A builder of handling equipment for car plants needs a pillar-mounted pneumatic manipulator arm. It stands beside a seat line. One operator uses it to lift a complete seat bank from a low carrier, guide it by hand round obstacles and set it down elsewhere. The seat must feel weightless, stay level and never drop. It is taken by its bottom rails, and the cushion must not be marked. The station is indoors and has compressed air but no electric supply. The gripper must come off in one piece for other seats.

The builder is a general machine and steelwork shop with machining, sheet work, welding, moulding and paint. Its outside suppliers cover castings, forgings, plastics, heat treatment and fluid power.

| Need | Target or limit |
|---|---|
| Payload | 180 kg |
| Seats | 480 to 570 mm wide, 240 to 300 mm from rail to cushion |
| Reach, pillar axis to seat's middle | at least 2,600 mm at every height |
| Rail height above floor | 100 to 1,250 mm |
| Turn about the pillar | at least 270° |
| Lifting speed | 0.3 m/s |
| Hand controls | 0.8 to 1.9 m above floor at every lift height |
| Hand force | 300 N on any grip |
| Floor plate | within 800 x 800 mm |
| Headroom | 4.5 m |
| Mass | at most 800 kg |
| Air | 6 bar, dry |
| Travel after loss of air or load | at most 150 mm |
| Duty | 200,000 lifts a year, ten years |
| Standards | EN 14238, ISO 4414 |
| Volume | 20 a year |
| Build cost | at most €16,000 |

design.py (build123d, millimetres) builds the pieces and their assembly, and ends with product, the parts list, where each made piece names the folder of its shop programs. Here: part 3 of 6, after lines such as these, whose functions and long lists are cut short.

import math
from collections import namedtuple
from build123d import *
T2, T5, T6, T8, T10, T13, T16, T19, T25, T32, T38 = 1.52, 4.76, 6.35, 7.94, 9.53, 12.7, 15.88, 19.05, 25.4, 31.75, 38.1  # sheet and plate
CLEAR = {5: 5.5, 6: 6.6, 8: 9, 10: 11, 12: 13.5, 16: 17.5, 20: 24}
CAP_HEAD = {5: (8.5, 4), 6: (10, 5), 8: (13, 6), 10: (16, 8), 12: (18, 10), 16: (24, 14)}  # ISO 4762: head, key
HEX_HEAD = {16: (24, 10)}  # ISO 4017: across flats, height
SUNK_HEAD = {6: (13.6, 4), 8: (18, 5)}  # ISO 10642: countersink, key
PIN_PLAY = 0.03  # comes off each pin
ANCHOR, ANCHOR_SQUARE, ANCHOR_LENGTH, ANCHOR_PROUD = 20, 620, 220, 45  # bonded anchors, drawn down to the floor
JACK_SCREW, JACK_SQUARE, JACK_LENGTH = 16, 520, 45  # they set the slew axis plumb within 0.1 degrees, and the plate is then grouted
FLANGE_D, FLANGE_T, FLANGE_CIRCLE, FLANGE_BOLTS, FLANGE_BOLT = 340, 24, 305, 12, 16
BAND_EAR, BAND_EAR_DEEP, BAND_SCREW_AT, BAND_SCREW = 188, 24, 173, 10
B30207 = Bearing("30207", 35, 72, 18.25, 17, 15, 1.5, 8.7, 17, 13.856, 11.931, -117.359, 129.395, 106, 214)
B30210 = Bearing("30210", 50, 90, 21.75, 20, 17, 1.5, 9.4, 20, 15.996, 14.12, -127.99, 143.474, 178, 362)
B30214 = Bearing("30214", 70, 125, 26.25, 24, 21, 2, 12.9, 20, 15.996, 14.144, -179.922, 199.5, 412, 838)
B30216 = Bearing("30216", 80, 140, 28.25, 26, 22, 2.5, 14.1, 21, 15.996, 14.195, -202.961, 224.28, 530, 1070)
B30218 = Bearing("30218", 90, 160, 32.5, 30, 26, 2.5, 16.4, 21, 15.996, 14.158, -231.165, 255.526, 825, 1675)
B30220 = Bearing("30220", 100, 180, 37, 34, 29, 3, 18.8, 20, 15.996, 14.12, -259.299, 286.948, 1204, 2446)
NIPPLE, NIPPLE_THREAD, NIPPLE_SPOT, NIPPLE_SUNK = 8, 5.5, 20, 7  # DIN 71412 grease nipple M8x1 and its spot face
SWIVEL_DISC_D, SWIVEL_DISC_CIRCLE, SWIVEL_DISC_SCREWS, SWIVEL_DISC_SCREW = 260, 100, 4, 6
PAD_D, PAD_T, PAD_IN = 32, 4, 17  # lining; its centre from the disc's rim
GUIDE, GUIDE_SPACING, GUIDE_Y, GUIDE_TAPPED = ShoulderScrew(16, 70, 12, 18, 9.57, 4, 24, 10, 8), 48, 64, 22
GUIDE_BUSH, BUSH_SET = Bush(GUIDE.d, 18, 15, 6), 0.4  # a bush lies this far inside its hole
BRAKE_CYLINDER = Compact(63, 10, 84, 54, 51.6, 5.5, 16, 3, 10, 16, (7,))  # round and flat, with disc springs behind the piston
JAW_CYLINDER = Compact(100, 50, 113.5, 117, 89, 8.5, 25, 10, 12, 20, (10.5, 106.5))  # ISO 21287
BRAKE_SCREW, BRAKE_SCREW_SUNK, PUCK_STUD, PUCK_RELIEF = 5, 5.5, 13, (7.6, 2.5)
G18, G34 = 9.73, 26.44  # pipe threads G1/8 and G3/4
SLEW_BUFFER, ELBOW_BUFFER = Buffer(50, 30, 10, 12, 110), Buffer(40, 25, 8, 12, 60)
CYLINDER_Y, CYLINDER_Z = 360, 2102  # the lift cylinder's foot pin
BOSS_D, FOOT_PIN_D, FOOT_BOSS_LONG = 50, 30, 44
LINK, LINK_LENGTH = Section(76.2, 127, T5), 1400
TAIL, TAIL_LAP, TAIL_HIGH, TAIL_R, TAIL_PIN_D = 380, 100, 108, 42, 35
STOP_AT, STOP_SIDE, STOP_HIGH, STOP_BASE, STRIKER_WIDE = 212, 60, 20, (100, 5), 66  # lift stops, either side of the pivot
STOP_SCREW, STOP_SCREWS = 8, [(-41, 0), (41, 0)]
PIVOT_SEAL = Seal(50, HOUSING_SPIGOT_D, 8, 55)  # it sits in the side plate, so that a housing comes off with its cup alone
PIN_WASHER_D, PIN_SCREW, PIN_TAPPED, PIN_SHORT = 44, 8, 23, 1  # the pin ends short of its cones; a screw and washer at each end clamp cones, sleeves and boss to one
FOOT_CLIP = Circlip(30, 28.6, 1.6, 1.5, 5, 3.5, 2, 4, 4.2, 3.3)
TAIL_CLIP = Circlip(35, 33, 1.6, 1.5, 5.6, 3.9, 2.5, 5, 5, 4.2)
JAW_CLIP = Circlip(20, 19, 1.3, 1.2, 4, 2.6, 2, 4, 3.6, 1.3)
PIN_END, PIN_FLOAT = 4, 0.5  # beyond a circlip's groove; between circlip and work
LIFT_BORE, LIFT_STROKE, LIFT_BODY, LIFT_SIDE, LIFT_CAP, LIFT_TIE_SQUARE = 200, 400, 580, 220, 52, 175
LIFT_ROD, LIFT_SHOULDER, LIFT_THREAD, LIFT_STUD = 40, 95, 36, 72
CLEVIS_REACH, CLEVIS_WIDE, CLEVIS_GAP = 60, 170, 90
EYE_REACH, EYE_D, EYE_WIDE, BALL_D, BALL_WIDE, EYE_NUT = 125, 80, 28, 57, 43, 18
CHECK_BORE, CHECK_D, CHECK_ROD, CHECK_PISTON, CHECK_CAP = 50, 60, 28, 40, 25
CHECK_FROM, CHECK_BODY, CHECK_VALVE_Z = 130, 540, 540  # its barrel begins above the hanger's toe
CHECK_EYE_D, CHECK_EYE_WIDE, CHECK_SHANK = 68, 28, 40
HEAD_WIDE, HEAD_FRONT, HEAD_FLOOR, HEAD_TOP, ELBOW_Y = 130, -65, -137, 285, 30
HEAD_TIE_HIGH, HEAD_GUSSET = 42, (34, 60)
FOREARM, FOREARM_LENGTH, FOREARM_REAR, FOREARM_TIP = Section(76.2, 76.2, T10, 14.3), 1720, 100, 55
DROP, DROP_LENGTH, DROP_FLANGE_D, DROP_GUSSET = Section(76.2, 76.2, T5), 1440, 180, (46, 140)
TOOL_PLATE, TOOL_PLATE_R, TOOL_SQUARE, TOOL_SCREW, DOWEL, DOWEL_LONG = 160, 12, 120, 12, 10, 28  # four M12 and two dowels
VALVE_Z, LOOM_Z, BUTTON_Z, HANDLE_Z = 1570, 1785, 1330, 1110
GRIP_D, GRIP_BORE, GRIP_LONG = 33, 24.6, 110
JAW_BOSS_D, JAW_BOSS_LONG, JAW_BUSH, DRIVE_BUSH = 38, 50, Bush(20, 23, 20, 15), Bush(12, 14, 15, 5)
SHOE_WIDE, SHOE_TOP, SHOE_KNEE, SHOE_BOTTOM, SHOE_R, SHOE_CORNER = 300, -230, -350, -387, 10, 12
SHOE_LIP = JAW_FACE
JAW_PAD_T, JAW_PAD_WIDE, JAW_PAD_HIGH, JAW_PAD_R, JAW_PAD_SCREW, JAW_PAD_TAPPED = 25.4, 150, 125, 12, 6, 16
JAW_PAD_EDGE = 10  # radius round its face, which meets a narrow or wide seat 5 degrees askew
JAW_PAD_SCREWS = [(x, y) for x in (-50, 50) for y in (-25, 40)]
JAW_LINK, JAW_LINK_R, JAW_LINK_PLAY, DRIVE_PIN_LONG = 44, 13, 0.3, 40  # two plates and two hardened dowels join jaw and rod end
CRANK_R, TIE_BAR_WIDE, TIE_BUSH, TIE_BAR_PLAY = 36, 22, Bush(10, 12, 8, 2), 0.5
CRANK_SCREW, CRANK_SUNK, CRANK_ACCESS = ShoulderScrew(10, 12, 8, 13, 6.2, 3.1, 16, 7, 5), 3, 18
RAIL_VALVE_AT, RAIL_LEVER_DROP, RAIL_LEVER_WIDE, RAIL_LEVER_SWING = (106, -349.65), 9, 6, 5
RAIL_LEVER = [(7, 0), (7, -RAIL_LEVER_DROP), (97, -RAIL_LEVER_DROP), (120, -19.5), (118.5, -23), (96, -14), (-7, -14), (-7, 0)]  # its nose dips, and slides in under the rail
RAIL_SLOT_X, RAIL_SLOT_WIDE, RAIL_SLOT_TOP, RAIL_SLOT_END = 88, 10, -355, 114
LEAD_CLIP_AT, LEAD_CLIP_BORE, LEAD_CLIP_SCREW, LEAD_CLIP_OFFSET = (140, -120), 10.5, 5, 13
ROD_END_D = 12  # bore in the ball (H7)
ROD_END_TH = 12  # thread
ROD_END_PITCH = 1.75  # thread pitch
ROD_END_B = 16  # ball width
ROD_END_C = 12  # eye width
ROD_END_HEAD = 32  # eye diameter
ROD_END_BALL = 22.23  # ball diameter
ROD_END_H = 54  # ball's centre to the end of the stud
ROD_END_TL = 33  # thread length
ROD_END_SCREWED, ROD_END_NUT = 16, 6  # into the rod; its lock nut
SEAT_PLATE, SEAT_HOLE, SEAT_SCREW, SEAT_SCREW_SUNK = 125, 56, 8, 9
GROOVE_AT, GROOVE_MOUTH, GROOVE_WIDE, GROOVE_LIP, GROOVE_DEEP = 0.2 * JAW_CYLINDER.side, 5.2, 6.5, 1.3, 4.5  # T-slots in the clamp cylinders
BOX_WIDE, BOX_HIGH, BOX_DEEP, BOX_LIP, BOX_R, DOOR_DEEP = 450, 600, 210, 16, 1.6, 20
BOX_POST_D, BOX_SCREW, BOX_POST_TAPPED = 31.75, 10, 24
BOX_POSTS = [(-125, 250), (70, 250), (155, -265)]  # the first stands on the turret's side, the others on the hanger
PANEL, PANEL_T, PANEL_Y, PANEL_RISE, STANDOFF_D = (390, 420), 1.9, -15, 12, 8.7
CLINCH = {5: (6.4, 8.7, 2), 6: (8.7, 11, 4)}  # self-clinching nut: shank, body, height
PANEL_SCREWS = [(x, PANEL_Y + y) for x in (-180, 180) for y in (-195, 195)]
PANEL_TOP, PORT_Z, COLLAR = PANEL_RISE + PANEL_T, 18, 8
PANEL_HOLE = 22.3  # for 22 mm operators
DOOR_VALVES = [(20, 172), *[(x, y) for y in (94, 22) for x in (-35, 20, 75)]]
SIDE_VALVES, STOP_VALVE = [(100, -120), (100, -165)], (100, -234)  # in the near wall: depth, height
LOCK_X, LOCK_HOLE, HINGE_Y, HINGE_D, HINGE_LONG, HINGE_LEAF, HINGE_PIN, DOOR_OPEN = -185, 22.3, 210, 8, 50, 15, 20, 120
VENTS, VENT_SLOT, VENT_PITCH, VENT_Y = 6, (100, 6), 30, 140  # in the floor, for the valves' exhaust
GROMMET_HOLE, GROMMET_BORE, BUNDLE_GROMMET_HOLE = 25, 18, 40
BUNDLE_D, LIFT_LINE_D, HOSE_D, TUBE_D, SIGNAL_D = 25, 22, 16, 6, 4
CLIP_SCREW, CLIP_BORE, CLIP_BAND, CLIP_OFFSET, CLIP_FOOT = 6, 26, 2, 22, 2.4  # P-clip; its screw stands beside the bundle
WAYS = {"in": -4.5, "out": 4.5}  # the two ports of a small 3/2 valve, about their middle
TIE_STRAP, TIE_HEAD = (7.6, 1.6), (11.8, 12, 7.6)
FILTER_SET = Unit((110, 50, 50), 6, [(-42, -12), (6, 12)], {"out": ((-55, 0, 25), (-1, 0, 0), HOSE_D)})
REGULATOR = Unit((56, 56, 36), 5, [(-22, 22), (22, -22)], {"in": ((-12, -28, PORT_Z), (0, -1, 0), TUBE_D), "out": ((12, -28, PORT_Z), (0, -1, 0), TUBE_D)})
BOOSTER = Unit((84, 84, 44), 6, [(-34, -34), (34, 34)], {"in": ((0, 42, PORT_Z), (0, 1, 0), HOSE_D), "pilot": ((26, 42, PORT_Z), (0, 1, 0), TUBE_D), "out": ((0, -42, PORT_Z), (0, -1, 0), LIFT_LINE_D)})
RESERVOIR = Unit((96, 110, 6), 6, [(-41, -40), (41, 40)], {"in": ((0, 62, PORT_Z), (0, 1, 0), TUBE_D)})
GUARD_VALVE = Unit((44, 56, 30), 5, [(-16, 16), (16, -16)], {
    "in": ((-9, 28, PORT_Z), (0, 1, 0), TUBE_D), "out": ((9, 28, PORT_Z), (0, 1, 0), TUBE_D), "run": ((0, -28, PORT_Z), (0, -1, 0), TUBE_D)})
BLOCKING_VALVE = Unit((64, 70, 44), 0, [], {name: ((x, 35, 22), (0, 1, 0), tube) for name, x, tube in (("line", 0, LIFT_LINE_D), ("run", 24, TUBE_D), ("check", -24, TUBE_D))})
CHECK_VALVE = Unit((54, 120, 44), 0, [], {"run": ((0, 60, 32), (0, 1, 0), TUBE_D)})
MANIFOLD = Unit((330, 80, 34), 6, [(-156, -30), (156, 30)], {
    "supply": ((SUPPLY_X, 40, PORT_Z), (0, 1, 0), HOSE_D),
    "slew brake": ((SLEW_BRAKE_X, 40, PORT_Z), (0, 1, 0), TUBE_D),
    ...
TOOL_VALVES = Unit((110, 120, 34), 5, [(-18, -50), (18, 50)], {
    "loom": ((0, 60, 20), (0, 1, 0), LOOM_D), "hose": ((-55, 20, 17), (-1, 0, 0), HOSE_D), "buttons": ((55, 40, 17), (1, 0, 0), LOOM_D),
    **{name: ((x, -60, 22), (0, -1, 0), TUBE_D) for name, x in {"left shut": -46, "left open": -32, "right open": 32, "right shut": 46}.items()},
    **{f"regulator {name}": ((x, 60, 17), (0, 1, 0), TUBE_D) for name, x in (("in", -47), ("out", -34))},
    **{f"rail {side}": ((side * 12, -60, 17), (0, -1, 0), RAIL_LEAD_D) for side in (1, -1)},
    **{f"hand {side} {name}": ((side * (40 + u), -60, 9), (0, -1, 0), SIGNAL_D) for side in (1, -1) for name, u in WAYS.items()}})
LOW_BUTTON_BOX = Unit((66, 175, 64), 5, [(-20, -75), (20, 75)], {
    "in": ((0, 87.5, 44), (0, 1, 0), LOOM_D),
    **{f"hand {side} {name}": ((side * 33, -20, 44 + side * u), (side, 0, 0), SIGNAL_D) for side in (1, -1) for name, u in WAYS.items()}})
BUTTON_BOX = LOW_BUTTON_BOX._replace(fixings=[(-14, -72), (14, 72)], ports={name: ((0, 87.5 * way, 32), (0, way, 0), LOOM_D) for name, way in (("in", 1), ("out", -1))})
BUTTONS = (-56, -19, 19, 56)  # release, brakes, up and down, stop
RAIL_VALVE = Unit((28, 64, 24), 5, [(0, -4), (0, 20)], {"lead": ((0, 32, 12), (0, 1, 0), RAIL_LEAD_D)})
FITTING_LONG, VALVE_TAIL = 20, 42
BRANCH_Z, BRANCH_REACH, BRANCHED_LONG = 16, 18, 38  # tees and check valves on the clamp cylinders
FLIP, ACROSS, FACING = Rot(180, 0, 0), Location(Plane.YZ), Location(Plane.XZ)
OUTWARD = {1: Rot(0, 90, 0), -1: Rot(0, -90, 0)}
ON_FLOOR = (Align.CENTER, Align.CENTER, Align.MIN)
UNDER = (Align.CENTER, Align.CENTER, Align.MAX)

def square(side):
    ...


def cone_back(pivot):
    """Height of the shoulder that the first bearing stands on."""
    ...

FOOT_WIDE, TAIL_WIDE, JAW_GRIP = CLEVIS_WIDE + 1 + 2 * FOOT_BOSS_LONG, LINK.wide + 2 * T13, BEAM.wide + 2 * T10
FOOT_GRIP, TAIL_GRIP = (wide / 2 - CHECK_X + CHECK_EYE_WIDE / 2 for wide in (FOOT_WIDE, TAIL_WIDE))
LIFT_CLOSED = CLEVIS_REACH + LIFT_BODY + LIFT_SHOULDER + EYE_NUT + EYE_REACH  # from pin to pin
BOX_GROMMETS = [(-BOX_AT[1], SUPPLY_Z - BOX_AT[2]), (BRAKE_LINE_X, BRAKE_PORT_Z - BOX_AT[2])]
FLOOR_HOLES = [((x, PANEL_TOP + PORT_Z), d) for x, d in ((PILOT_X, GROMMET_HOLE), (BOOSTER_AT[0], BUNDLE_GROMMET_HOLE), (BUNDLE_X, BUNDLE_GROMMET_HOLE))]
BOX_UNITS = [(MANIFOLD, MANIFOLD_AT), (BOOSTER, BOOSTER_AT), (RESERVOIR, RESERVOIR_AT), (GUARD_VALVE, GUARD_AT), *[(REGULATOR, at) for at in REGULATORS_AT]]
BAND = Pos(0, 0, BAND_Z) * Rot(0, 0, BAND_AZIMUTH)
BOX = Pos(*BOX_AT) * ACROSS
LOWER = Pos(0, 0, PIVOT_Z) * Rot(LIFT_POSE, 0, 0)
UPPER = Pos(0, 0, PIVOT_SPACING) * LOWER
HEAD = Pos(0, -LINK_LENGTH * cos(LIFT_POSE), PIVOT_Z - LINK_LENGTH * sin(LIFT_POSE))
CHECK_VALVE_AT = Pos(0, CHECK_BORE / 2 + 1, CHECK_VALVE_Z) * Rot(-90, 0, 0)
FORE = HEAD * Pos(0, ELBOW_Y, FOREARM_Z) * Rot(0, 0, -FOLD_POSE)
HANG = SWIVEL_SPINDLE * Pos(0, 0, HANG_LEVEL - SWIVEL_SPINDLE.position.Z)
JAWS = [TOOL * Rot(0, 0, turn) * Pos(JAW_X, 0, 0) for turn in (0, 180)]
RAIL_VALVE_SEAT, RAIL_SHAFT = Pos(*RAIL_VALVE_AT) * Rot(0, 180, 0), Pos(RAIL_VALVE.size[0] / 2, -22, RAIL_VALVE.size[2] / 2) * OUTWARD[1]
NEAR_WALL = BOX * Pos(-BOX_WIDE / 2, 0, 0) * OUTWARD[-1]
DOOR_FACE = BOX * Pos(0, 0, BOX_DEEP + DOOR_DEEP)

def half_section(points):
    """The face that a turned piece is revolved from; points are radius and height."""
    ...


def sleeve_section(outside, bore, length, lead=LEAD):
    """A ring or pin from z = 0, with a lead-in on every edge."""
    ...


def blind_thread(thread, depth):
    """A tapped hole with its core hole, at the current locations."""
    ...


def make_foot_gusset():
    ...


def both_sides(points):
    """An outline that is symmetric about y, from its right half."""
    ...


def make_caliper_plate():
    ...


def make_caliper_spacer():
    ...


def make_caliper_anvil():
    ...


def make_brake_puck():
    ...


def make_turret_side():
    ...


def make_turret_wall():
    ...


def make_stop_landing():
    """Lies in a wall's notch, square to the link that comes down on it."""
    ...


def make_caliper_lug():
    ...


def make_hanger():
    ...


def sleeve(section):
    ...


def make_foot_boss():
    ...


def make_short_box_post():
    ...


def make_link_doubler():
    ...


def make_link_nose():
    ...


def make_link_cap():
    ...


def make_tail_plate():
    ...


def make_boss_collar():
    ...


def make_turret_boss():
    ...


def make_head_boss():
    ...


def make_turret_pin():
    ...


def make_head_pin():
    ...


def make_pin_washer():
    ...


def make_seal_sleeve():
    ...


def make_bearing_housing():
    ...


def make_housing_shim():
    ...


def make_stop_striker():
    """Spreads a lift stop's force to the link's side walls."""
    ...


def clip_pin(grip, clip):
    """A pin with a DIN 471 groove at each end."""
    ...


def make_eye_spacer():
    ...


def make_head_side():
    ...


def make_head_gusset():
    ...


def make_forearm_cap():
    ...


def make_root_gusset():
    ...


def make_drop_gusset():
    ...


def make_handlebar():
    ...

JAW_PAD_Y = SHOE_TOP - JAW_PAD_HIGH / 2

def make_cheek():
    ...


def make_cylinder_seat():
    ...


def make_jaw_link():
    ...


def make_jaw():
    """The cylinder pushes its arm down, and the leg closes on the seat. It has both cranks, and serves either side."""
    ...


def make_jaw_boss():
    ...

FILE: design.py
def make_jaw_pin():
    return clip_pin(JAW_GRIP, JAW_CLIP)


RAIL_VALVE_HOLES = [RAIL_VALVE_SEAT * Pos(*p) for p in RAIL_VALVE.fixings]


def make_jaw_shoe():
    """Carries the pad; its lip goes under the seat's rail."""
    with BuildPart() as shoe:
        with BuildSketch(Plane.YZ) as section:
            Polygon((SHOE_TOP, 0), (SHOE_TOP, T6), (SHOE_BOTTOM + T6, T6), (SHOE_BOTTOM + T6, SHOE_LIP), (SHOE_BOTTOM, SHOE_LIP), (SHOE_BOTTOM, 0), align=None)
            fillet(section.vertices().sort_by_distance((SHOE_BOTTOM + T6, T6, 0))[0], SHOE_R)
            fillet(section.vertices().sort_by_distance((SHOE_BOTTOM, 0, 0))[0], SHOE_R + T6)
        extrude(amount=SHOE_WIDE / 2, both=True)
        with BuildSketch() as outline:  # it narrows to the pad
            Polygon(*both_sides([(SHOE_WIDE / 2, SHOE_BOTTOM - T6), (SHOE_WIDE / 2, SHOE_KNEE), (JAW_PAD_WIDE / 2, SHOE_TOP)]), align=None)
            fillet([v for v in outline.vertices() if v.Y > SHOE_BOTTOM], SHOE_CORNER)
        extrude(amount=SHOE_LIP, mode=Mode.INTERSECT)
        fillet(shoe.edges().filter_by(Axis.Y).group_by(Axis.Z)[-1], SHOE_CORNER)
        with Locations(*[(x, JAW_PAD_Y + y) for x, y in JAW_PAD_SCREWS]):
            Hole(CLEAR[JAW_PAD_SCREW] / 2)
        with Locations(*RAIL_VALVE_HOLES):
            Hole(RAIL_VALVE.screw / 2, T6)
        with BuildSketch():  # the lever's slot: down the wall
            with Locations((RAIL_SLOT_X, SHOE_BOTTOM)):
                SlotOverall(2 * (RAIL_SLOT_TOP - SHOE_BOTTOM), RAIL_SLOT_WIDE, rotation=90)
        extrude(amount=T6 + SHOE_R, mode=Mode.SUBTRACT)
        with BuildSketch(Plane.XZ.offset(-SHOE_BOTTOM)):  # and along the lip
            with Locations((RAIL_SLOT_X, 0)):
                SlotOverall(2 * RAIL_SLOT_END, RAIL_SLOT_WIDE, rotation=90)
        extrude(amount=-T6, mode=Mode.SUBTRACT)
    return shoe.part


def make_jaw_pad():
    with BuildPart() as pad:
        with BuildSketch():
            RectangleRounded(JAW_PAD_WIDE, JAW_PAD_HIGH, JAW_PAD_R)
        extrude(amount=JAW_PAD_T)
        fillet(pad.edges().group_by(Axis.Z)[-1], JAW_PAD_EDGE)
        with Locations(*[Pos(x, y) * FLIP for x, y in JAW_PAD_SCREWS]):
            blind_thread(JAW_PAD_SCREW, JAW_PAD_TAPPED)
    return pad.part


# ---- Control box ----
SHELL_HIGH, BOX_CORNER = BOX_HIGH - 2 * T2, BOX_R + T2
PANEL_NUTS = {thread: [(x + u, y + v) for unit, (x, y) in BOX_UNITS if unit.screw == thread for u, v in unit.fixings] for thread in CLINCH}
SHELL_HOLES = [*[(p, CLEAR[BOX_SCREW]) for p in BOX_POSTS], *[(p, STANDOFF_D) for p in PANEL_SCREWS], *[(p, GROMMET_HOLE) for p in BOX_GROMMETS]]


def make_box_shell():
    with BuildPart() as shell:
        with BuildSketch(Plane.XZ):
            with Locations((0, BOX_DEEP / 2)):
                RectangleRounded(BOX_WIDE, BOX_DEEP, BOX_CORNER)
                RectangleRounded(BOX_WIDE - 2 * T2, BOX_DEEP - 2 * T2, BOX_R, mode=Mode.SUBTRACT)
            with Locations((0, BOX_DEEP)):
                Rectangle(BOX_WIDE - 2 * BOX_LIP, BOX_LIP, mode=Mode.SUBTRACT)
        extrude(amount=SHELL_HIGH / 2, both=True)
        for point, diameter in SHELL_HOLES:
            with Locations((*point, T2)):
                Hole(diameter / 2, T2)
        with Locations(*[Pos(-BOX_WIDE / 2, 0, 0) * OUTWARD[-1] * Pos(*p) for p in (*SIDE_VALVES, STOP_VALVE)]):
            Hole(PANEL_HOLE / 2, T2)
    return shell.part


def make_box_roof():
    with BuildPart() as roof:
        with BuildSketch():
            RectangleRounded(BOX_WIDE, BOX_DEEP, BOX_CORNER, align=(Align.CENTER, Align.MIN))
        extrude(amount=T2)
    return roof.part


def make_box_floor():
    with BuildPart() as floor:
        add(make_box_roof())
        with BuildSketch():
            for point, diameter in FLOOR_HOLES:
                with Locations(point):
                    Circle(diameter / 2)
            with Locations((0, VENT_Y)):
                with GridLocations(VENT_PITCH, 0, VENTS, 1):
                    SlotOverall(*VENT_SLOT, rotation=90)
        extrude(amount=T2, mode=Mode.SUBTRACT)
    return floor.part

def make_box_door():
    """A tray, its face on z = 0."""
    with BuildPart() as door:
        for plane, across, along in ((Plane.XZ, BOX_WIDE, BOX_HIGH), (Plane.YZ, BOX_HIGH, BOX_WIDE)):
            with BuildSketch(plane):
                with Locations((0, -DOOR_DEEP)):
                    RectangleRounded(across, 2 * DOOR_DEEP, BOX_CORNER)
                    RectangleRounded(across - 2 * T2, 2 * (DOOR_DEEP - T2), BOX_R, mode=Mode.SUBTRACT)
                    Rectangle(across, DOOR_DEEP, align=(Align.CENTER, Align.MAX), mode=Mode.SUBTRACT)
            extrude(amount=along / 2 - BOX_CORNER, both=True)
        with Locations(*DOOR_VALVES):
            Hole(PANEL_HOLE / 2)
        with Locations((LOCK_X, 0)):
            Hole(LOCK_HOLE / 2)
    return door.part


def make_valve_panel():
    with BuildPart() as panel:
        with BuildSketch():
            with Locations((0, PANEL_Y)):
                RectangleRounded(*PANEL, 6)
            with Locations(*PANEL_SCREWS):
                Circle(CLEAR[CLIP_SCREW] / 2, mode=Mode.SUBTRACT)
            for thread, points in PANEL_NUTS.items():
                with Locations(*points):
                    Circle(CLINCH[thread][0] / 2, mode=Mode.SUBTRACT)
        extrude(amount=PANEL_T)
    return panel.part


# ---- Bought parts ----
def hexagon(across_flats, z=0):
    with BuildSketch(Plane.XY.offset(z)) as sketch:
        RegularPolygon(across_flats / 2, 6, major_radius=False)
    return sketch.sketch


def make_cap_screw(d, length):
    head, key = CAP_HEAD[d]
    with BuildPart() as screw:
        revolve(half_section([(0, -length), (d / 2 - 0.6, -length), (d / 2, 0.6 - length), (d / 2, 0), (head / 2, 0), (head / 2, 0.9 * d), (head / 2 - 0.1 * d, d), (0, d)]), Axis.Z)
        extrude(hexagon(key, d), -0.55 * d, mode=Mode.SUBTRACT)
    return screw.part


def make_hex_bolt(d, length):
    flats, high = HEX_HEAD[d]
    with BuildPart() as bolt:
        extrude(hexagon(flats), high)
        Cylinder(d / 2, length, align=UNDER)
    return bolt.part


def make_countersunk_screw(d, length):
    with BuildPart() as screw:
        revolve(half_section([(0, -length), (d / 2, -length), (d / 2, -0.62 * d), (1.12 * d, 0), (0, 0)]), Axis.Z)
        extrude(hexagon(SUNK_HEAD[d][1]), -0.44 * d, mode=Mode.SUBTRACT)
    return screw.part


def make_shoulder_screw(s):
    """The shoulder's end lies on z = 0, the thread below it."""
    r, stud, neck, head, top = (s.d - PIN_PLAY) / 2, s.thread / 2, s.neck / 2, s.head / 2, s.long + s.head_high
    with BuildPart() as screw:
        revolve(half_section([(0, -s.stud), (stud - 1, -s.stud), (stud, 1 - s.stud), (stud, -s.neck_long), (neck, -s.neck_long), (neck, 0), (r - 0.5, 0), (r, 0.5), (r, s.long),
                              (head, s.long), (head, top - 1), (head - 1, top), (0, top)]), Axis.Z)
        extrude(hexagon(s.key, top), -0.55 * s.thread, mode=Mode.SUBTRACT)
    return screw.part


def make_nut(d, flats, high):
    with BuildPart() as nut:
        extrude(hexagon(flats), high)
        Hole(d / 2)
    return nut.part


def make_ring(outside, bore, high):
    with BuildPart() as ring:
        Cylinder(outside / 2, high, align=ON_FLOOR)
        if bore:
            Hole(bore / 2)
    return ring.part


def make_bush(b):
    return make_ring(b.od, b.bore, b.long)


def make_buffer(b):
    """Polyurethane on a steel plate with a stud."""
    r, stud = b.d / 2, b.thread / 2
    return sleeve([(0, -b.stud), (stud, -b.stud), (stud, 0), (r, 0), (r, b.high - 3), (r - 3, b.high), (0, b.high)])


def make_dowel(d, length):
    return sleeve(sleeve_section(d, 0, length))


def make_cup(b):
    """Outer ring of a taper roller bearing, its back on z = 0."""
    slope = math.tan(math.radians(b.angle))
    with BuildPart() as ring:
        revolve(half_section([(0.04 - b.apex * slope, 0), (b.od / 2 - 1.5, 0), (b.od / 2, 1.5), (b.od / 2, b.cup), (0.04 + (b.cup - b.apex) * slope, b.cup)]), Axis.Z)
    return ring.part


def make_cone(b):
    """Inner ring with its rollers and cage, its back on z = width."""
    half = math.radians(b.angle - b.lean)
    slope, long = math.tan(math.radians(b.lean) - half), 0.68 * b.cone
    low, high = b.width - 0.87 * b.cone, b.width - 0.19 * b.cone
    r_low, r_high = (low - b.apex) * slope + 0.05, (high - b.apex) * slope + 0.05
    cage, flare = (b.bore + b.od) / 4 + 0.2 * b.roller, 0.41 * b.cone * math.tan(math.radians(b.lean))
    with BuildPart() as ring:
        with Locations((0, 0, (low + high) / 2)):
            Cone(cage - flare, cage + flare, 0.82 * b.cone)
            Cone(cage - flare - 0.12 * b.roller, cage + flare - 0.12 * b.roller, 0.82 * b.cone, mode=Mode.SUBTRACT)
        with Locations(*[Rot(0, 0, 360 * k / b.rollers) * Pos(0, 0, b.apex) * Rot(0, b.lean, 0) * Pos(0, 0, b.reach) for k in range(b.rollers)]):
            Cone((b.reach - long / 2) * math.tan(half), (b.reach + long / 2) * math.tan(half), long)
        revolve(half_section([(b.bore / 2, b.width - b.cone), (r_low + 0.12 * b.roller, b.width - b.cone), (r_low + 0.12 * b.roller, low), (r_low, low), (r_high, high),
                              (r_high + 0.35 * b.roller, high), (r_high + 0.35 * b.roller, b.width), (b.bore / 2 + b.corner, b.width), (b.bore / 2, b.width - b.corner)]), Axis.Z)
    return ring.part


def make_seal(s):
    """DIN 3760 lip seal, its air side on z = 0."""
    r, h, w = s.shaft / 2, (s.od - s.shaft) / 2, s.wide
    case = [(0.93, 0), (1, 0.1), (1, 0.9), (0.93, 1), (0.76, 1), (0.72, 0.95), (0.72, 0.28)]
    lip = [(0.3, 0.28), (0.25, 0.42), (0.3, 0.56), (0.36, 0.88), (0.3, 0.95), (0.23, 0.95), (0, 0.72), (0.205, 0.28), (0.22, 0)]
    return sleeve([(r + a * h, b * w) for a, b in case] + [(r + a * w, b * w) for a, b in lip])


def make_lock_nut(n):
    with BuildPart() as nut:
        revolve(half_section([(n.thread / 2, 0), (n.od / 2, 0), (n.od / 2, n.high - 3), (n.od / 2 - 3, n.high), (n.thread / 2, n.high)]), Axis.Z)
        with PolarLocations(n.od / 2, 4):
            Box(7, n.slot, n.high, align=ON_FLOOR, mode=Mode.SUBTRACT)
    return nut.part


def make_tab_washer(n):
    """One tab lies in the spindle's groove, one is bent into a slot of the nut."""
    with BuildPart() as washer:
        with BuildSketch():
            Circle(n.od / 2 - 4)
            with PolarLocations(n.od / 2 - 5, 15, 12):
                Rectangle((n.washer_od - n.od) / 2 + 4, n.slot - 1, align=(Align.MIN, Align.CENTER))
            Circle(n.thread / 2 + 0.2, mode=Mode.SUBTRACT)
            with Locations((n.thread / 2 - 2.5, 0)):
                Rectangle(4, n.tab, align=(Align.MIN, Align.CENTER))
        extrude(amount=n.washer_t)
        with Locations((2.5 - n.od / 2, 0, n.washer_t)):
            Box(1.5, n.slot - 1, n.high / 2, align=ON_FLOOR)
    return washer.part


def make_circlip(c):
    inner, across = c.groove / 2, (c.gap + c.lug_wide) / 2
    with BuildPart() as ring:
        with BuildSketch() as flat:
            with Locations((0, 0.2 * c.back)):
                Circle(inner + 0.8 * c.back)  # the ring thins toward its lugs
            with Locations((-across, -0.6 * inner), (across, -0.6 * inner)):
                Rectangle(c.lug_wide, inner + c.lug, align=(Align.CENTER, Align.MAX))
            Circle(inner + c.lug, mode=Mode.INTERSECT)
            Circle(inner, mode=Mode.SUBTRACT)
            Rectangle(c.gap, inner + 2 * c.lug, align=(Align.CENTER, Align.MAX), mode=Mode.SUBTRACT)
            fillet(flat.vertices(), 0.15 * c.back)
            down = math.sqrt((inner + c.lug - c.hole) ** 2 - across**2)
            with Locations((-across, -down), (across, -down)):
                Circle(c.hole / 2, mode=Mode.SUBTRACT)  # for the pliers
        extrude(amount=c.thick)
    return ring.part


def make_grease_nipple():
    with BuildPart() as nipple:
        Cylinder(NIPPLE / 2, NIPPLE_THREAD, align=UNDER)
        chamfer(nipple.edges().group_by(Axis.Z)[0], 0.6)
        with BuildSketch():
            RegularPolygon(4.5, 6, major_radius=False, rotation=30)
        extrude(amount=3)
        revolve(half_section([(0, 3), (3, 3), (2.45, 4.4), (2.45, 5.8), (3.25, 6.8), (3.25, 7.9), (1.6, 10.5), (0, 10.5)]), Axis.Z)
        with Locations((0, 0, 10.5)):
            Cylinder(1, 1, mode=Mode.SUBTRACT)
        with Locations((0, 0, 9.6)):
            Sphere(0.9)  # the ball that closes it
        with Locations((0, 0, 3)):
            Hole(1.25, NIPPLE_THREAD + 3)
    return nipple.part


def make_compact_barrel(c):
    cap = 2 * c.ports[0]
    with BuildPart() as block:
        with BuildSketch():
            RectangleRounded(c.side, c.side, 0.1 * c.side)
        extrude(amount=c.length)
        with BuildSketch():  # sensor slots, open at the rear
            with PolarLocations(c.side / 2, 4):
                with Locations((0, -GROOVE_AT), (0, GROOVE_AT)):
                    Rectangle(2 * GROOVE_DEEP, GROOVE_MOUTH)
                    with Locations((-(GROOVE_LIP + GROOVE_DEEP) / 2, 0)):
                        Rectangle(GROOVE_DEEP - GROOVE_LIP, GROOVE_WIDE)
        extrude(amount=c.length - cap, mode=Mode.SUBTRACT)
        with Locations(*square(c.spacing)):
            Cylinder(CAP_HEAD[SEAT_SCREW][0] / 2 + 0.5, SEAT_SCREW_SUNK, align=ON_FLOOR, mode=Mode.SUBTRACT)
        for z in c.ports:  # the way from each port into its chamber
            with Locations(Pos(0, -c.side / 2, z) * FACING):
                Hole(2, (c.side - c.bore) / 2 + 8)
            with Locations((0, 8 - c.bore / 2, (z + c.length / 2) / 2)):
                Cylinder(3, abs(z - c.length / 2) + 6, mode=Mode.SUBTRACT)
    return bored_barrel(block.part, c)


def make_round_barrel(c):
    """Air comes through the wall to the rod's side of the piston, and draws it back against its springs. These and a tandem's second chamber aren't drawn."""
    port, way = c.ports[0], -c.bore / 2 - 2.5
    chamber = 2 * port + c.stroke + 8
    with BuildPart() as block:
        Cylinder(c.side / 2, c.length, align=ON_FLOOR)
        with Locations(*square(c.spacing)):
            Cylinder(CAP_HEAD[BRAKE_SCREW][0] / 2 + 0.25, BRAKE_SCREW_SUNK, align=ON_FLOOR, mode=Mode.SUBTRACT)
        Cylinder(CLEAR[6] / 2, 2 * port, align=ON_FLOOR, mode=Mode.SUBTRACT)  # vents the springs' room, and takes a screw that lifts the brake without air
        with Locations((0, way, port)):
            Cylinder(1.5, chamber - port, align=ON_FLOOR, mode=Mode.SUBTRACT)
        with Locations(Pos(0, way - 2, chamber) * FACING):
            Hole(1.8, 8)
    return bored_barrel(block.part, c)


def bored_barrel(block, c):
    """Rear face on z = 0, ports toward -y."""
    cap = 2 * c.ports[0]
    with BuildPart() as body:
        add(block)
        with Locations(*square(c.spacing)):
            Hole(c.through / 2)
        with Locations(*[Pos(0, -c.side / 2, z) * FACING for z in c.ports]):
            Hole(G18 / 2, 7.5)
        with Locations((0, 0, c.length)):
            Hole(c.rod / 2 + 0.05, c.length - cap)
        with Locations((0, 0, cap)):
            Cylinder(c.bore / 2, c.stroke + 10, align=ON_FLOOR, mode=Mode.SUBTRACT)
    return body.part


def make_compact_rod(c):
    """Piston and rod, drawn in."""
    cap, top = 2 * c.ports[0], c.length + c.shoulder
    with BuildPart() as rod:
        revolve(half_section([(0, cap), (c.bore / 2 - 0.05, cap), (c.bore / 2 - 0.05, cap + 10), (c.rod / 2, cap + 10), (c.rod / 2, top), (0, top)]), Axis.Z)
        with Locations((0, 0, top)):
            Hole(c.thread / 2, c.deep)
    return rod.part


def make_lift_barrel():
    """End caps, tube, tie rods and rear clevis; the clevis pin is the x axis."""
    top = CLEVIS_REACH + LIFT_BODY
    with BuildPart() as barrel:
        with BuildSketch(Plane.XY.offset(CLEVIS_REACH), Plane.XY.offset(top - LIFT_CAP)):
            RectangleRounded(LIFT_SIDE, LIFT_SIDE, 20)
        extrude(amount=LIFT_CAP)
        with BuildSketch(Plane.XY.offset(CLEVIS_REACH + LIFT_CAP)):
            Circle(LIFT_BORE / 2 + 5)
            Circle(LIFT_BORE / 2, mode=Mode.SUBTRACT)
            with Locations(*square(LIFT_TIE_SQUARE)):
                Circle(8)
        extrude(amount=LIFT_BODY - 2 * LIFT_CAP)
        with Locations((0, 0, top)):
            Cylinder(37.5, 55, align=ON_FLOOR)  # rod guide
            with Locations(*square(LIFT_TIE_SQUARE)):
                Cylinder(13, 8, align=ON_FLOOR)
        with Locations((0, 0, top + 55)):
            Hole(LIFT_ROD / 2 + 0.05, 55 + LIFT_CAP)
        with BuildSketch(Plane.YZ):
            Circle(31)
            Polygon((-31, 0), (31, 0), (55, CLEVIS_REACH), (-55, CLEVIS_REACH), align=None)
            Circle(FOOT_PIN_D / 2, mode=Mode.SUBTRACT)
        extrude(amount=CLEVIS_WIDE / 2, both=True)
        Box(CLEVIS_GAP, LIFT_SIDE, 70, mode=Mode.SUBTRACT)
        with Locations(*[Pos(0, LIFT_SIDE / 2, CLEVIS_REACH + z) * Rot(-90, 0, 0) for z in (LIFT_CAP / 2, LIFT_BODY - LIFT_CAP / 2)]):
            Hole(G34 / 2, 18)
            Hole(7, 42)
        with Locations((0, LIFT_SIDE / 2 - 42, CLEVIS_REACH + LIFT_BODY / 2)):  # the ways on into the chambers
            Cylinder(9, LIFT_BODY - LIFT_CAP + 18, mode=Mode.SUBTRACT)
    return barrel.part


def make_lift_rod():
    """Piston and rod, the rod's shoulder on z = 0."""
    foot = LIFT_CAP - LIFT_BODY - LIFT_SHOULDER
    crown = foot + LIFT_BODY - 2 * LIFT_CAP - LIFT_STROKE
    piston = LIFT_BORE / 2 - 0.05
    return sleeve([(0, foot), (piston, foot), (piston, crown), (LIFT_ROD / 2, crown), (LIFT_ROD / 2, 0), (LIFT_THREAD / 2, 0), (LIFT_THREAD / 2, LIFT_STUD), (0, LIFT_STUD)])


def check_eye(bore, shank):
    """An eye on the x axis, its shank along z. Its spherical bearing isn't drawn."""
    with BuildPart() as eye:
        with BuildSketch(Plane.YZ):
            Circle(CHECK_EYE_D / 2)
            with Locations((0, shank / 2)):
                Rectangle(CHECK_SHANK, abs(shank))
            Circle(bore / 2, mode=Mode.SUBTRACT)
        extrude(amount=CHECK_EYE_WIDE / 2, both=True)
    return eye.part


def make_check_barrel():
    """The oil goes from one side of the piston to the other through the valve block: a stop valve that a spring shuts, and a velocity fuse for each way."""
    top, (_, long, high) = CHECK_FROM + CHECK_BODY, CHECK_VALVE.size
    with BuildPart() as barrel:
        add(check_eye(FOOT_PIN_D, CHECK_FROM))
        with Locations((0, 0, CHECK_FROM)):
            Cylinder(CHECK_D / 2, CHECK_BODY, align=ON_FLOOR)
        with Locations(CHECK_VALVE_AT):
            add(unit_body(CHECK_VALVE))
        with Locations(CHECK_VALVE_AT * Pos(0, -long / 4, high)):
            Cylinder(25, 60, align=ON_FLOOR)  # takes up the rod's volume
        with Locations(CHECK_VALVE_AT * Pos(0, long / 4, high)):
            Cylinder(8, 14, align=ON_FLOOR)  # screw that opens the stop valve, to let the arm down by hand
        with Locations((0, CHECK_D / 2 + 4, CHECK_FROM + CHECK_CAP / 2)):
            Cylinder(6, CHECK_VALVE_Z - CHECK_FROM, align=ON_FLOOR)  # pipe to the foot end
        with Locations((0, 0, CHECK_FROM + CHECK_CAP)):
            Cylinder(CHECK_BORE / 2, LIFT_STROKE + CHECK_PISTON, align=ON_FLOOR, mode=Mode.SUBTRACT)
        with Locations((0, 0, top)):
            Hole(CHECK_ROD / 2 + 0.05, CHECK_BODY / 2)
    return barrel.part


def make_check_rod():
    """Piston and rod, about the eye."""
    foot, piston, rod, neck = CHECK_FROM + CHECK_CAP - LIFT_CLOSED, CHECK_BORE / 2 - 0.05, CHECK_ROD / 2, -CHECK_EYE_D
    with BuildPart() as ram:
        revolve(half_section([(0, foot), (piston, foot), (piston, foot + CHECK_PISTON), (rod, foot + CHECK_PISTON), (rod, neck - 15), (rod - 2, neck - 15), (rod - 2, neck), (0, neck)]), Axis.Z)
        add(check_eye(TAIL_PIN_D, neck))
    return ram.part


def make_rod_eye():
    with BuildPart() as eye:
        Cylinder(EYE_D / 2, EYE_WIDE, rotation=(0, 90, 0))
        with Locations((0, 0, -EYE_REACH)):
            Cylinder(23, EYE_REACH - EYE_D / 2 + 5, align=ON_FLOOR)
        extrude(hexagon(50, -EYE_REACH), 17)
        with Locations(Pos(0, 0, -EYE_REACH) * FLIP):
            Hole(LIFT_THREAD / 2, 60)
        Sphere(BALL_D / 2 + 0.03, mode=Mode.SUBTRACT)
    return eye.part


def make_rod_eye_ball():
    with BuildPart() as ball:
        Sphere(BALL_D / 2)
        Box(BALL_D, BALL_D, BALL_WIDE, mode=Mode.INTERSECT)
        Hole(TAIL_PIN_D / 2)
    return ball.part


def make_rod_end_body():
    with BuildPart() as body:
        with Locations(Location((0, 0, 0), (90, 0, 0))):
            Cylinder(ROD_END_HEAD / 2, ROD_END_C)
        fillet(body.edges().filter_by(GeomType.CIRCLE), ROD_END_C * 0.15)
        with BuildSketch(Plane.XZ):  # half of the neck and stud, turned about z
            with BuildLine():
                Polyline((0, -ROD_END_BALL / 4 - ROD_END_HEAD / 4), (ROD_END_TH * 0.58, -ROD_END_BALL / 4 - ROD_END_HEAD / 4), (ROD_END_TH * 0.56, -ROD_END_HEAD / 2 - ROD_END_PITCH), (ROD_END_TH / 2, ROD_END_TL - ROD_END_H), (ROD_END_TH / 2, ROD_END_PITCH - ROD_END_H), (ROD_END_TH / 2 - ROD_END_PITCH * 0.7, -ROD_END_H), (0, -ROD_END_H), close=True)
            make_face()
        revolve(axis=Axis.Z)
        with Locations(Location((0, ROD_END_C / 2, 0), (90, 0, 0)), Location((0, -ROD_END_C / 2, 0), (90, 0, 0))):
            Cylinder(ROD_END_BALL * 0.35 + ROD_END_HEAD * 0.15, ROD_END_C * 0.1, mode=Mode.SUBTRACT)  # the race lies a little below the eye's faces
        Sphere(ROD_END_BALL / 2 + 0.03, mode=Mode.SUBTRACT)
    return body.part


def make_rod_end_ball():
    with BuildPart() as ball:
        Sphere(ROD_END_BALL / 2)
        Box(ROD_END_BALL, ROD_END_B, ROD_END_BALL, mode=Mode.INTERSECT)
        with Locations(Location((0, 0, 0), (90, 0, 0))):
            Cylinder(ROD_END_D / 2, ROD_END_B, mode=Mode.SUBTRACT)
    return ball.part


def make_blocking_valve():
    """Its spring shuts it both ways; air passes only while the run signal stands at its pilot, whose second port hands the signal on to the check."""
    with BuildPart() as valve:
        add(unit_body(BLOCKING_VALVE))
        Cylinder(G34 / 2, 14, align=UNDER)
        with Locations((0, 0, BLOCKING_VALVE.size[2])):
            Cylinder(22, 18, align=ON_FLOOR)  # pilot piston
            Cylinder(5, 26, align=ON_FLOOR)  # bleed screw, to let the arm down by hand
    return valve.part


def make_stop_pad():
    with BuildPart() as pad:
        Box(STOP_BASE[0], STOP_SIDE, STOP_BASE[1], align=ON_FLOOR)
        Box(STOP_SIDE, STOP_SIDE, STOP_HIGH, align=ON_FLOOR)
        fillet(pad.edges().filter_by(Axis.Z).group_by(SortBy.LENGTH)[0], 5)
        with Locations(*STOP_SCREWS):
            Hole(CLEAR[STOP_SCREW] / 2)
    return pad.part


def make_silencer():
    with BuildPart() as silencer:
        Cylinder(G34 / 2, 14, align=UNDER)
        extrude(hexagon(30), 8)
        with Locations((0, 0, 8)):
            Cone(14, 10, 40, align=ON_FLOOR)
    return silencer.part


def make_fitting():
    with BuildPart() as fitting:
        Cylinder(G18 / 2, 6, align=UNDER)
        extrude(hexagon(13), 8)
        Cylinder(6, FITTING_LONG, align=ON_FLOOR)
        with Locations((0, 0, FITTING_LONG)):
            Hole(TUBE_D / 2, 16)
        Hole(2)
    return fitting.part


def branched_fitting(diameter):
    """A tee or a check valve: the line goes in on the axis, the pilot tube along y."""
    with BuildPart() as fitting:
        Cylinder(G18 / 2, 6, align=UNDER)
        extrude(hexagon(13), 8)
        with Locations((0, 0, 8)):
            Cylinder(diameter / 2, BRANCHED_LONG - 8, align=ON_FLOOR)
        with Locations(Pos(0, BRANCH_REACH, BRANCH_Z) * Rot(-90, 0, 0)):
            Cylinder(4.5, BRANCH_REACH, align=UNDER)
            Hole(SIGNAL_D / 2, 10)
        with Locations((0, 0, BRANCHED_LONG)):
            Hole(TUBE_D / 2, 14)
        Hole(2)
    return fitting.part


def unit_body(unit):
    """The block of an air unit, with its fixing holes and push-in ports."""
    with BuildPart() as body:
        with BuildSketch():
            RectangleRounded(*unit.size[:2], 3)
        extrude(amount=unit.size[2])
        for point, way, tube in unit.ports.values():
            with Locations(Location(Plane(origin=Vector(point) + Vector(way) * COLLAR, z_dir=way))):
                Cylinder(tube / 2 + 2, 2 * COLLAR, align=UNDER)
                Hole(tube / 2, COLLAR)
        for point in unit.fixings:
            with Locations(point):
                Hole(CLEAR[unit.screw] / 2)
    return body.part


def make_filter_set():
    with BuildPart() as unit:
        add(unit_body(FILTER_SET))
        with Locations(Pos(-18, 25, 27) * Rot(-90, 0, 0)):  # regulator bonnet and knob
            Cone(22, 17, 60, align=ON_FLOOR)
            Cylinder(19, 110, align=ON_FLOOR)
        with Locations(Pos(-18, -25, 27) * FACING):  # filter bowl and drain
            Cylinder(21, 75, align=ON_FLOOR)
            Cylinder(6, 90, align=ON_FLOOR)
        with Locations((-18, 0, 50)):  # gauge
            Cylinder(17, 16, align=ON_FLOOR)
        with Locations(Pos(33, 25, 27) * Rot(-90, 0, 0)):  # lockable shut-off knob
            Cylinder(15, 25, align=ON_FLOOR)
        with Locations(Pos(55, 0, 25) * OUTWARD[1]):  # G1/2 inlet
            Hole(20.96 / 2, 14)
    return unit.part


def make_regulator():
    with BuildPart() as unit:
        add(unit_body(REGULATOR))
        with Locations((0, 0, REGULATOR.size[2])):
            Cone(24, 17, 40, align=ON_FLOOR)
            Cylinder(14, 75, align=ON_FLOOR)
        with Locations(Pos(0, 28, 20) * Rot(-90, 0, 0)):  # gauge
            Cylinder(7, 14, align=ON_FLOOR)
        with Locations((0, 58, 8)):
            Cylinder(20, 24, align=ON_FLOOR)
    return unit.part


def make_booster():
    with BuildPart() as unit:
        add(unit_body(BOOSTER))
        with Locations((0, 0, BOOSTER.size[2])):
            Cylinder(38, 14, align=ON_FLOOR)
            Cone(36, 18, 40, align=ON_FLOOR)
    return unit.part


def make_reservoir():
    with BuildPart() as unit:
        with Locations(Pos(0, 0, 35) * FACING):
            Cylinder(32, 120)
        fillet(unit.edges().filter_by(GeomType.CIRCLE), 8)
        add(unit_body(RESERVOIR))
    return unit.part


def make_guard_valve():
    with BuildPart() as unit:
        add(unit_body(GUARD_VALVE))
        with Locations((0, 0, GUARD_VALVE.size[2])):
            Cylinder(15, 20, align=ON_FLOOR)  # spring case
            Cylinder(6, 34, align=ON_FLOOR)  # setting screw
    return unit.part


def make_manifold():
    with BuildPart() as unit:
        add(unit_body(MANIFOLD))
        with Locations((-12, 6, MANIFOLD.size[2])):
            with GridLocations(26, 0, 10, 1):  # main, selector, up, down, bleed, brake and logic valves
                Box(22, 52, 38, align=ON_FLOOR)
    return unit.part


def make_tool_valves():
    with BuildPart() as unit:
        add(unit_body(TOOL_VALVES))
        with Locations((0, 0, TOOL_VALVES.size[2])):
            with GridLocations(26, 0, 4, 1):  # two-hand, release, jaw and brake valves
                Box(21, 70, 30, align=ON_FLOOR)
                Cylinder(6, 38, align=ON_FLOOR)
    return unit.part


def button_box(of, places):
    with BuildPart() as unit:
        add(unit_body(of))
        with Locations(*places):
            Cylinder(15, 5, align=ON_FLOOR)
            Cylinder(11, 11, align=ON_FLOOR)
        with Locations(places[0]):  # a collar guards the release
            Cylinder(15, 16, align=ON_FLOOR)
        with Locations(places[0] * Pos(0, 0, 16)):
            Hole(12, 5)
        with Locations(places[-1] * Pos(0, 0, 11)):  # the stop's mushroom
            Cone(18, 13, 10, align=ON_FLOOR)
    return unit.part


def make_button_box():
    return button_box(BUTTON_BOX, [Pos(-BUTTON_BOX.size[0] / 2, y, BUTTON_BOX.size[2] / 2) * OUTWARD[-1] for y in BUTTONS])


def make_low_button_box():
    return button_box(LOW_BUTTON_BOX, [Pos(0, y, LOW_BUTTON_BOX.size[2]) for y in BUTTONS])


def make_rail_valve():
    with BuildPart() as unit:
        add(unit_body(RAIL_VALVE))
        with Locations(RAIL_SHAFT):
            Hole(4.05, 12)
    return unit.part


def make_rail_lever():
    """Shaft and lever, about the valve's side."""
    with BuildPart() as lever:
        with Locations((0, 0, -12)):
            Cylinder(4, 13, align=ON_FLOOR)
        with BuildSketch(Plane.XY.offset(1)):
            Polygon(*reversed(RAIL_LEVER), align=None)
            Circle(RAIL_LEVER[0][0])
        extrude(amount=RAIL_LEVER_WIDE)
    return lever.part


def panel_operator(head):
    """A 22 mm air valve: its head above z = 0, its thread and two push-in ports behind."""
    with BuildPart() as valve:
        revolve(half_section([(0, -VALVE_TAIL), (9, -VALVE_TAIL), (9, -14), (11, -14), (11, 0), *head]), Axis.Z)
        with Locations(*[Pos(0, u, -VALVE_TAIL) * FLIP for u in WAYS.values()]):
            Hole(SIGNAL_D / 2, 10)
    return valve.part


def make_panel_valve():
    return panel_operator([(14.5, 0), (14.5, 7), (11, 7), (11, 14), (0, 15)])


def make_stop_valve():
    return panel_operator([(15, 0), (15, 16), (28, 18), (28, 26), (20, 33), (0, 36)])


def make_lock_housing():
    return sleeve([(6.05, -18), (11, -18), (11, 0), (14, 0), (14, 4), (6.05, 4)])


def make_lock_plug():
    with BuildPart() as plug:
        revolve(half_section([(0, -DOOR_DEEP - T2), (6, -DOOR_DEEP - T2), (6, 4), (9, 4), (9, 7), (0, 7)]), Axis.Z)
        with Locations(Pos(0, 0, -DOOR_DEEP - T2) * FLIP):
            Box(8, 8, 2.8, align=ON_FLOOR)
        with Locations(Pos(0, 0, -DOOR_DEEP - T2 - 3) * FLIP):
            Hole(2.5, 12)
        with Locations((0, 0, 7)):
            Box(3, 12, 4, align=UNDER, mode=Mode.SUBTRACT)
    return plug.part


def make_lock_tongue():
    """It lies behind the shell's lip."""
    with BuildPart() as tongue:
        with BuildSketch():
            with Locations((-13, 0)):
                SlotOverall(44, 16)
            Rectangle(8.05, 8.05, mode=Mode.SUBTRACT)
        extrude(amount=-3)
    return tongue.part


def hinge_leaf(side):
    """Half of a lift-off hinge. side 1 lies on the shell and has the lower knuckle with the pin; side -1 lies on the door."""
    half = HINGE_LONG / 2
    axis = Pos(0, -side * half / 2, HINGE_D / 2 + 1)
    with BuildPart() as leaf:
        with Locations((side * (HINGE_LEAF + HINGE_D + 1) / 2, 0)):
            Box(HINGE_LEAF, HINGE_LONG, 2, align=ON_FLOOR)
        with Locations(axis * FACING):
            Cylinder(HINGE_D / 2, half)
        with Locations((side * 3.5, -side * half / 2, 0.5)):
            Box(5, half, 3, align=ON_FLOOR)
        with Locations(Pos(0, 0, HINGE_D / 2 + 1) * Rot(-90, 0, 0)):
            Cylinder(2 if side > 0 else 2.05, HINGE_PIN if side > 0 else half, align=ON_FLOOR, mode=Mode.ADD if side > 0 else Mode.SUBTRACT)
        if side > 0:
            with Locations(axis * Rot(0, DOOR_OPEN, 0) * Pos(-5.5, -0.2, 1 - HINGE_D / 2)):  # stops the other leaf
                Box(7, half - 0.4, 4, align=ON_FLOOR)
    return leaf.part


def make_standoff():
    return make_ring(STANDOFF_D, CLIP_SCREW, PANEL_RISE)


def make_clinch_nut(thread):
    shank, body, high = CLINCH[thread]
    return sleeve([(thread / 2, -0.9), (shank / 2, -0.9), (shank / 2, 0), (body / 2, 0), (body / 2, high), (thread / 2, high)])


def make_grommet(hole, bore, wall):
    """Its groove takes a wall from z = 0 down."""
    r, b = hole / 2, bore / 2
    return sleeve([(b, 3), (r + 2, 3), (r + 3, 0), (r, 0), (r, -wall), (r + 1.5, -wall), (r + 0.5, -wall - 3), (b, -wall - 3)])


def make_hose_clip(bore, screw, offset=CLIP_OFFSET):
    """A P-clip; the bundle runs along y."""
    axis = bore / 2 + CLIP_BAND
    with BuildPart() as clip:
        with BuildSketch(Plane.XZ):
            with Locations((0, axis)):
                Circle(axis)
            Rectangle(offset + 7, CLIP_FOOT, align=Align.MIN)
            with Locations((0, axis)):
                Circle(bore / 2, mode=Mode.SUBTRACT)
        extrude(amount=7.5, both=True)
        with Locations((offset, 0)):
            Hole(CLEAR[screw] / 2)
    return clip.part


def make_cable_tie():
    """Drawn round the bundle, which runs along y."""
    r, (wide, thick), (long, across, high) = BUNDLE_D / 2, TIE_STRAP, TIE_HEAD
    with BuildPart() as tie:
        with Locations((-r - thick / 2, 0, -r - high / 2)):
            Box(long, across, high)
            fillet(tie.edges().filter_by(Axis.Z), long / 5)
        with BuildSketch(Plane.XZ):
            Circle(r + thick)
            Rectangle(r + thick, r + thick, align=Align.MAX)
            Circle(r, mode=Mode.SUBTRACT)
            Rectangle(r, r, align=Align.MAX, mode=Mode.SUBTRACT)
        extrude(amount=wide / 2, both=True)
    return tie.part


def make_open_grip():
    return sleeve([(GRIP_BORE / 2, -GRIP_LONG), (GRIP_D / 2 + 2, -GRIP_LONG), (GRIP_D / 2, 6 - GRIP_LONG), (GRIP_D / 2, 0), (GRIP_BORE / 2, 0)])


# ---- Placing ----
def at_each(frame, points, z=0, turn=Location()):
    return [frame * Pos(x, y, z) * turn for x, y in points]


def near_bearing(frame, pivot):
    return frame * Pos(0, 0, cone_back(pivot) + pivot.near.width) * FLIP


def far_bearing(frame, pivot):
    return frame * Pos(0, 0, pivot.far_back - pivot.far.width)


def across(frame, length):
    """A round piece along the frame's x, centred."""
    return frame * Pos(-length / 2, 0, 0) * OUTWARD[1]


def pair(frame, inside, thickness):
    """Two plates that stand so far apart, across the frame's x."""
    return [frame * Pos(x, 0, 0) * ACROSS for x in (inside / 2, -inside / 2 - thickness)]


def circlips(frame, grip):
    return [frame * Pos(side * (grip / 2 + PIN_FLOAT + 0.05), 0, 0) * OUTWARD[side] for side in (1, -1)]


def hanging(frame, thickness):
    """A gusset under a plate, its legs along the frame's x and downward."""
    return frame * Rot(-90, 0, 0) * Pos(0, 0, -thickness / 2)


def unit_screws(frame, unit):
    return at_each(frame, unit.fixings, unit.size[2])


def on_panel(point):
    return BOX * Pos(*point, PANEL_TOP)


if __name__ == "__main__":
    link_pins = [LOWER, UPPER, LOWER * Pos(0, -LINK_LENGTH, 0), UPPER * Pos(0, -LINK_LENGTH, 0)]
    foot, tail, head_base = Pos(0, CYLINDER_Y, CYLINDER_Z), LOWER * Pos(0, TAIL, 0), HEAD * Pos(0, ELBOW_Y, 0)
    foot_axle, tail_axle = foot * Pos((FOOT_WIDE - FOOT_GRIP) / 2, 0, 0), tail * Pos((TAIL_WIDE - TAIL_GRIP) / 2, 0, 0)
    jaw_axles = [jaw * Rot(0, 0, 90) for jaw in JAWS]
    band_screws = [BAND * Pos(-BAND_EAR_DEEP, y, T19 / 2) * OUTWARD[-1] for y in (-BAND_SCREW_AT, BAND_SCREW_AT)]
    tag = HEAD * Pos(0, HEAD_FRONT, HEAD_FLOOR + HEAD_TIE_HIGH / 2) * FACING
    top_tie = HEAD * Pos(0, HEAD_FRONT + T19, HEAD_TOP - HEAD_TIE_HIGH / 2) * FACING
    lock = DOOR_FACE * Pos(LOCK_X, 0)
    stop_valve = NEAR_WALL * Pos(*STOP_VALVE)
    box_floor = BOX * Pos(0, T2 - BOX_HIGH / 2, 0) * FACING
    floor_grommets = [box_floor * Pos(*point, T2) for point, _ in FLOOR_HOLES]

    loom_grommets = [FORE * Pos(0, FOREARM_LENGTH, FOREARM.high / 2), HANG * Pos(0, -DROP.high / 2, LOOM_Z) * FACING]

    m5x8, m5x12, m5x30, m5x35, m5x40, m5x60, m5x70, m5x100 = (make_cap_screw(5, n) for n in (8, 12, 30, 35, 40, 60, 70, 100))
    m6x10, m6x16, m6x20, m6x40, m6x50, m6x60, m6x100 = (make_cap_screw(6, n) for n in (10, 16, 20, 40, 50, 60, 100))
    m8x12, m8x20, m8x25, m8x60, m8x120 = (make_cap_screw(8, n) for n in (12, 20, 25, 60, 120))
    m10x20, m10x30, m10x45 = (make_cap_screw(10, n) for n in (20, 30, 45))
    m12x30, m12x35, m12x40 = (make_cap_screw(12, n) for n in (30, 35, 40))
    m16x40, pin_screw, crank_screw = make_cap_screw(16, 40), make_countersunk_screw(PIN_SCREW, 25), make_shoulder_screw(CRANK_SCREW)
    flange_bolt, jack_screw, disc_screw = make_hex_bolt(FLANGE_BOLT, 45), make_hex_bolt(JACK_SCREW, JACK_LENGTH), make_countersunk_screw(SWIVEL_DISC_SCREW, 20)
    anchor, anchor_washer, anchor_nut, box_washer = make_ring(ANCHOR, 0, T25 + ANCHOR_PROUD), make_ring(37, 21, 3), make_nut(ANCHOR, 30, 18), make_ring(20, 10.5, 2)
    cups, cones = ({b: make(b) for b in (B30207, B30210, B30214, B30216, B30218, B30220)} for make in (make_cup, make_cone))
    foot_gusset, head_gusset, root_gusset, drop_gusset, forearm_cap = make_foot_gusset(), make_head_gusset(), make_root_gusset(), make_drop_gusset(), make_forearm_cap()
    turret_side, turret_wall, caliper_lug, hanger, foot_boss = make_turret_side(), make_turret_wall(), make_caliper_lug(), make_hanger(), make_foot_boss()
    short_box_post, link_nose, link_cap, link_doubler, tail_plate, head_side = make_short_box_post(), make_link_nose(), make_link_cap(), make_link_doubler(), make_tail_plate(), make_head_side()
    turret_boss, boss_collar, head_boss, turret_pin, head_pin = make_turret_boss(), make_boss_collar(), make_head_boss(), make_turret_pin(), make_head_pin()
    housing, pin_washer, seal_sleeve, pivot_seal, nipple = make_bearing_housing(), make_pin_washer(), make_seal_sleeve(), make_seal(PIVOT_SEAL), make_grease_nipple()
    landing, striker, stop_pad, shim = make_stop_landing(), make_stop_striker(), make_stop_pad(), make_housing_shim()
    eye_spacer, foot_clip, tail_clip, jaw_clip = make_eye_spacer(), make_circlip(FOOT_CLIP), make_circlip(TAIL_CLIP), make_circlip(JAW_CLIP)
    caliper_plate, caliper_spacer, caliper_anvil, puck, lining = make_caliper_plate(), make_caliper_spacer(), make_caliper_anvil(), make_brake_puck(), make_ring(PAD_D - 1, 0, PAD_T)
    brake_barrel, brake_rod, guide, guide_bush = make_round_barrel(BRAKE_CYLINDER), make_compact_rod(BRAKE_CYLINDER), make_shoulder_screw(GUIDE), make_bush(GUIDE_BUSH)
    slew_buffer, elbow_buffer, tee, clamp_check = make_buffer(SLEW_BUFFER), make_buffer(ELBOW_BUFFER), branched_fitting(12), branched_fitting(16)
    cheek, cylinder_seat, jaw_link, jaw_blade, jaw_boss, jaw_pin = make_cheek(), make_cylinder_seat(), make_jaw_link(), make_jaw(), make_jaw_boss(), make_jaw_pin()
    shoe, jaw_pad, jaw_barrel, jaw_rod = make_jaw_shoe(), make_jaw_pad(), make_compact_barrel(JAW_CYLINDER), make_compact_rod(JAW_CYLINDER)
    rail_valve, rail_lever, tie_bush, lead_clip = make_rail_valve(), make_rail_lever(), make_bush(TIE_BUSH), make_hose_clip(LEAD_CLIP_BORE, LEAD_CLIP_SCREW, LEAD_CLIP_OFFSET)
    jaw_bush, drive_bush, drive_pin = make_bush(JAW_BUSH), make_bush(DRIVE_BUSH), make_dowel(ROD_END_D, DRIVE_PIN_LONG)
    rod_end, rod_end_ball, rod_end_nut = make_rod_end_body(), make_rod_end_ball(), make_nut(ROD_END_TH, 18, ROD_END_NUT)
    dowel, handlebar, open_grip, fitting, cable_tie = make_dowel(DOWEL, DOWEL_LONG), make_handlebar(), make_open_grip(), make_fitting(), make_cable_tie()
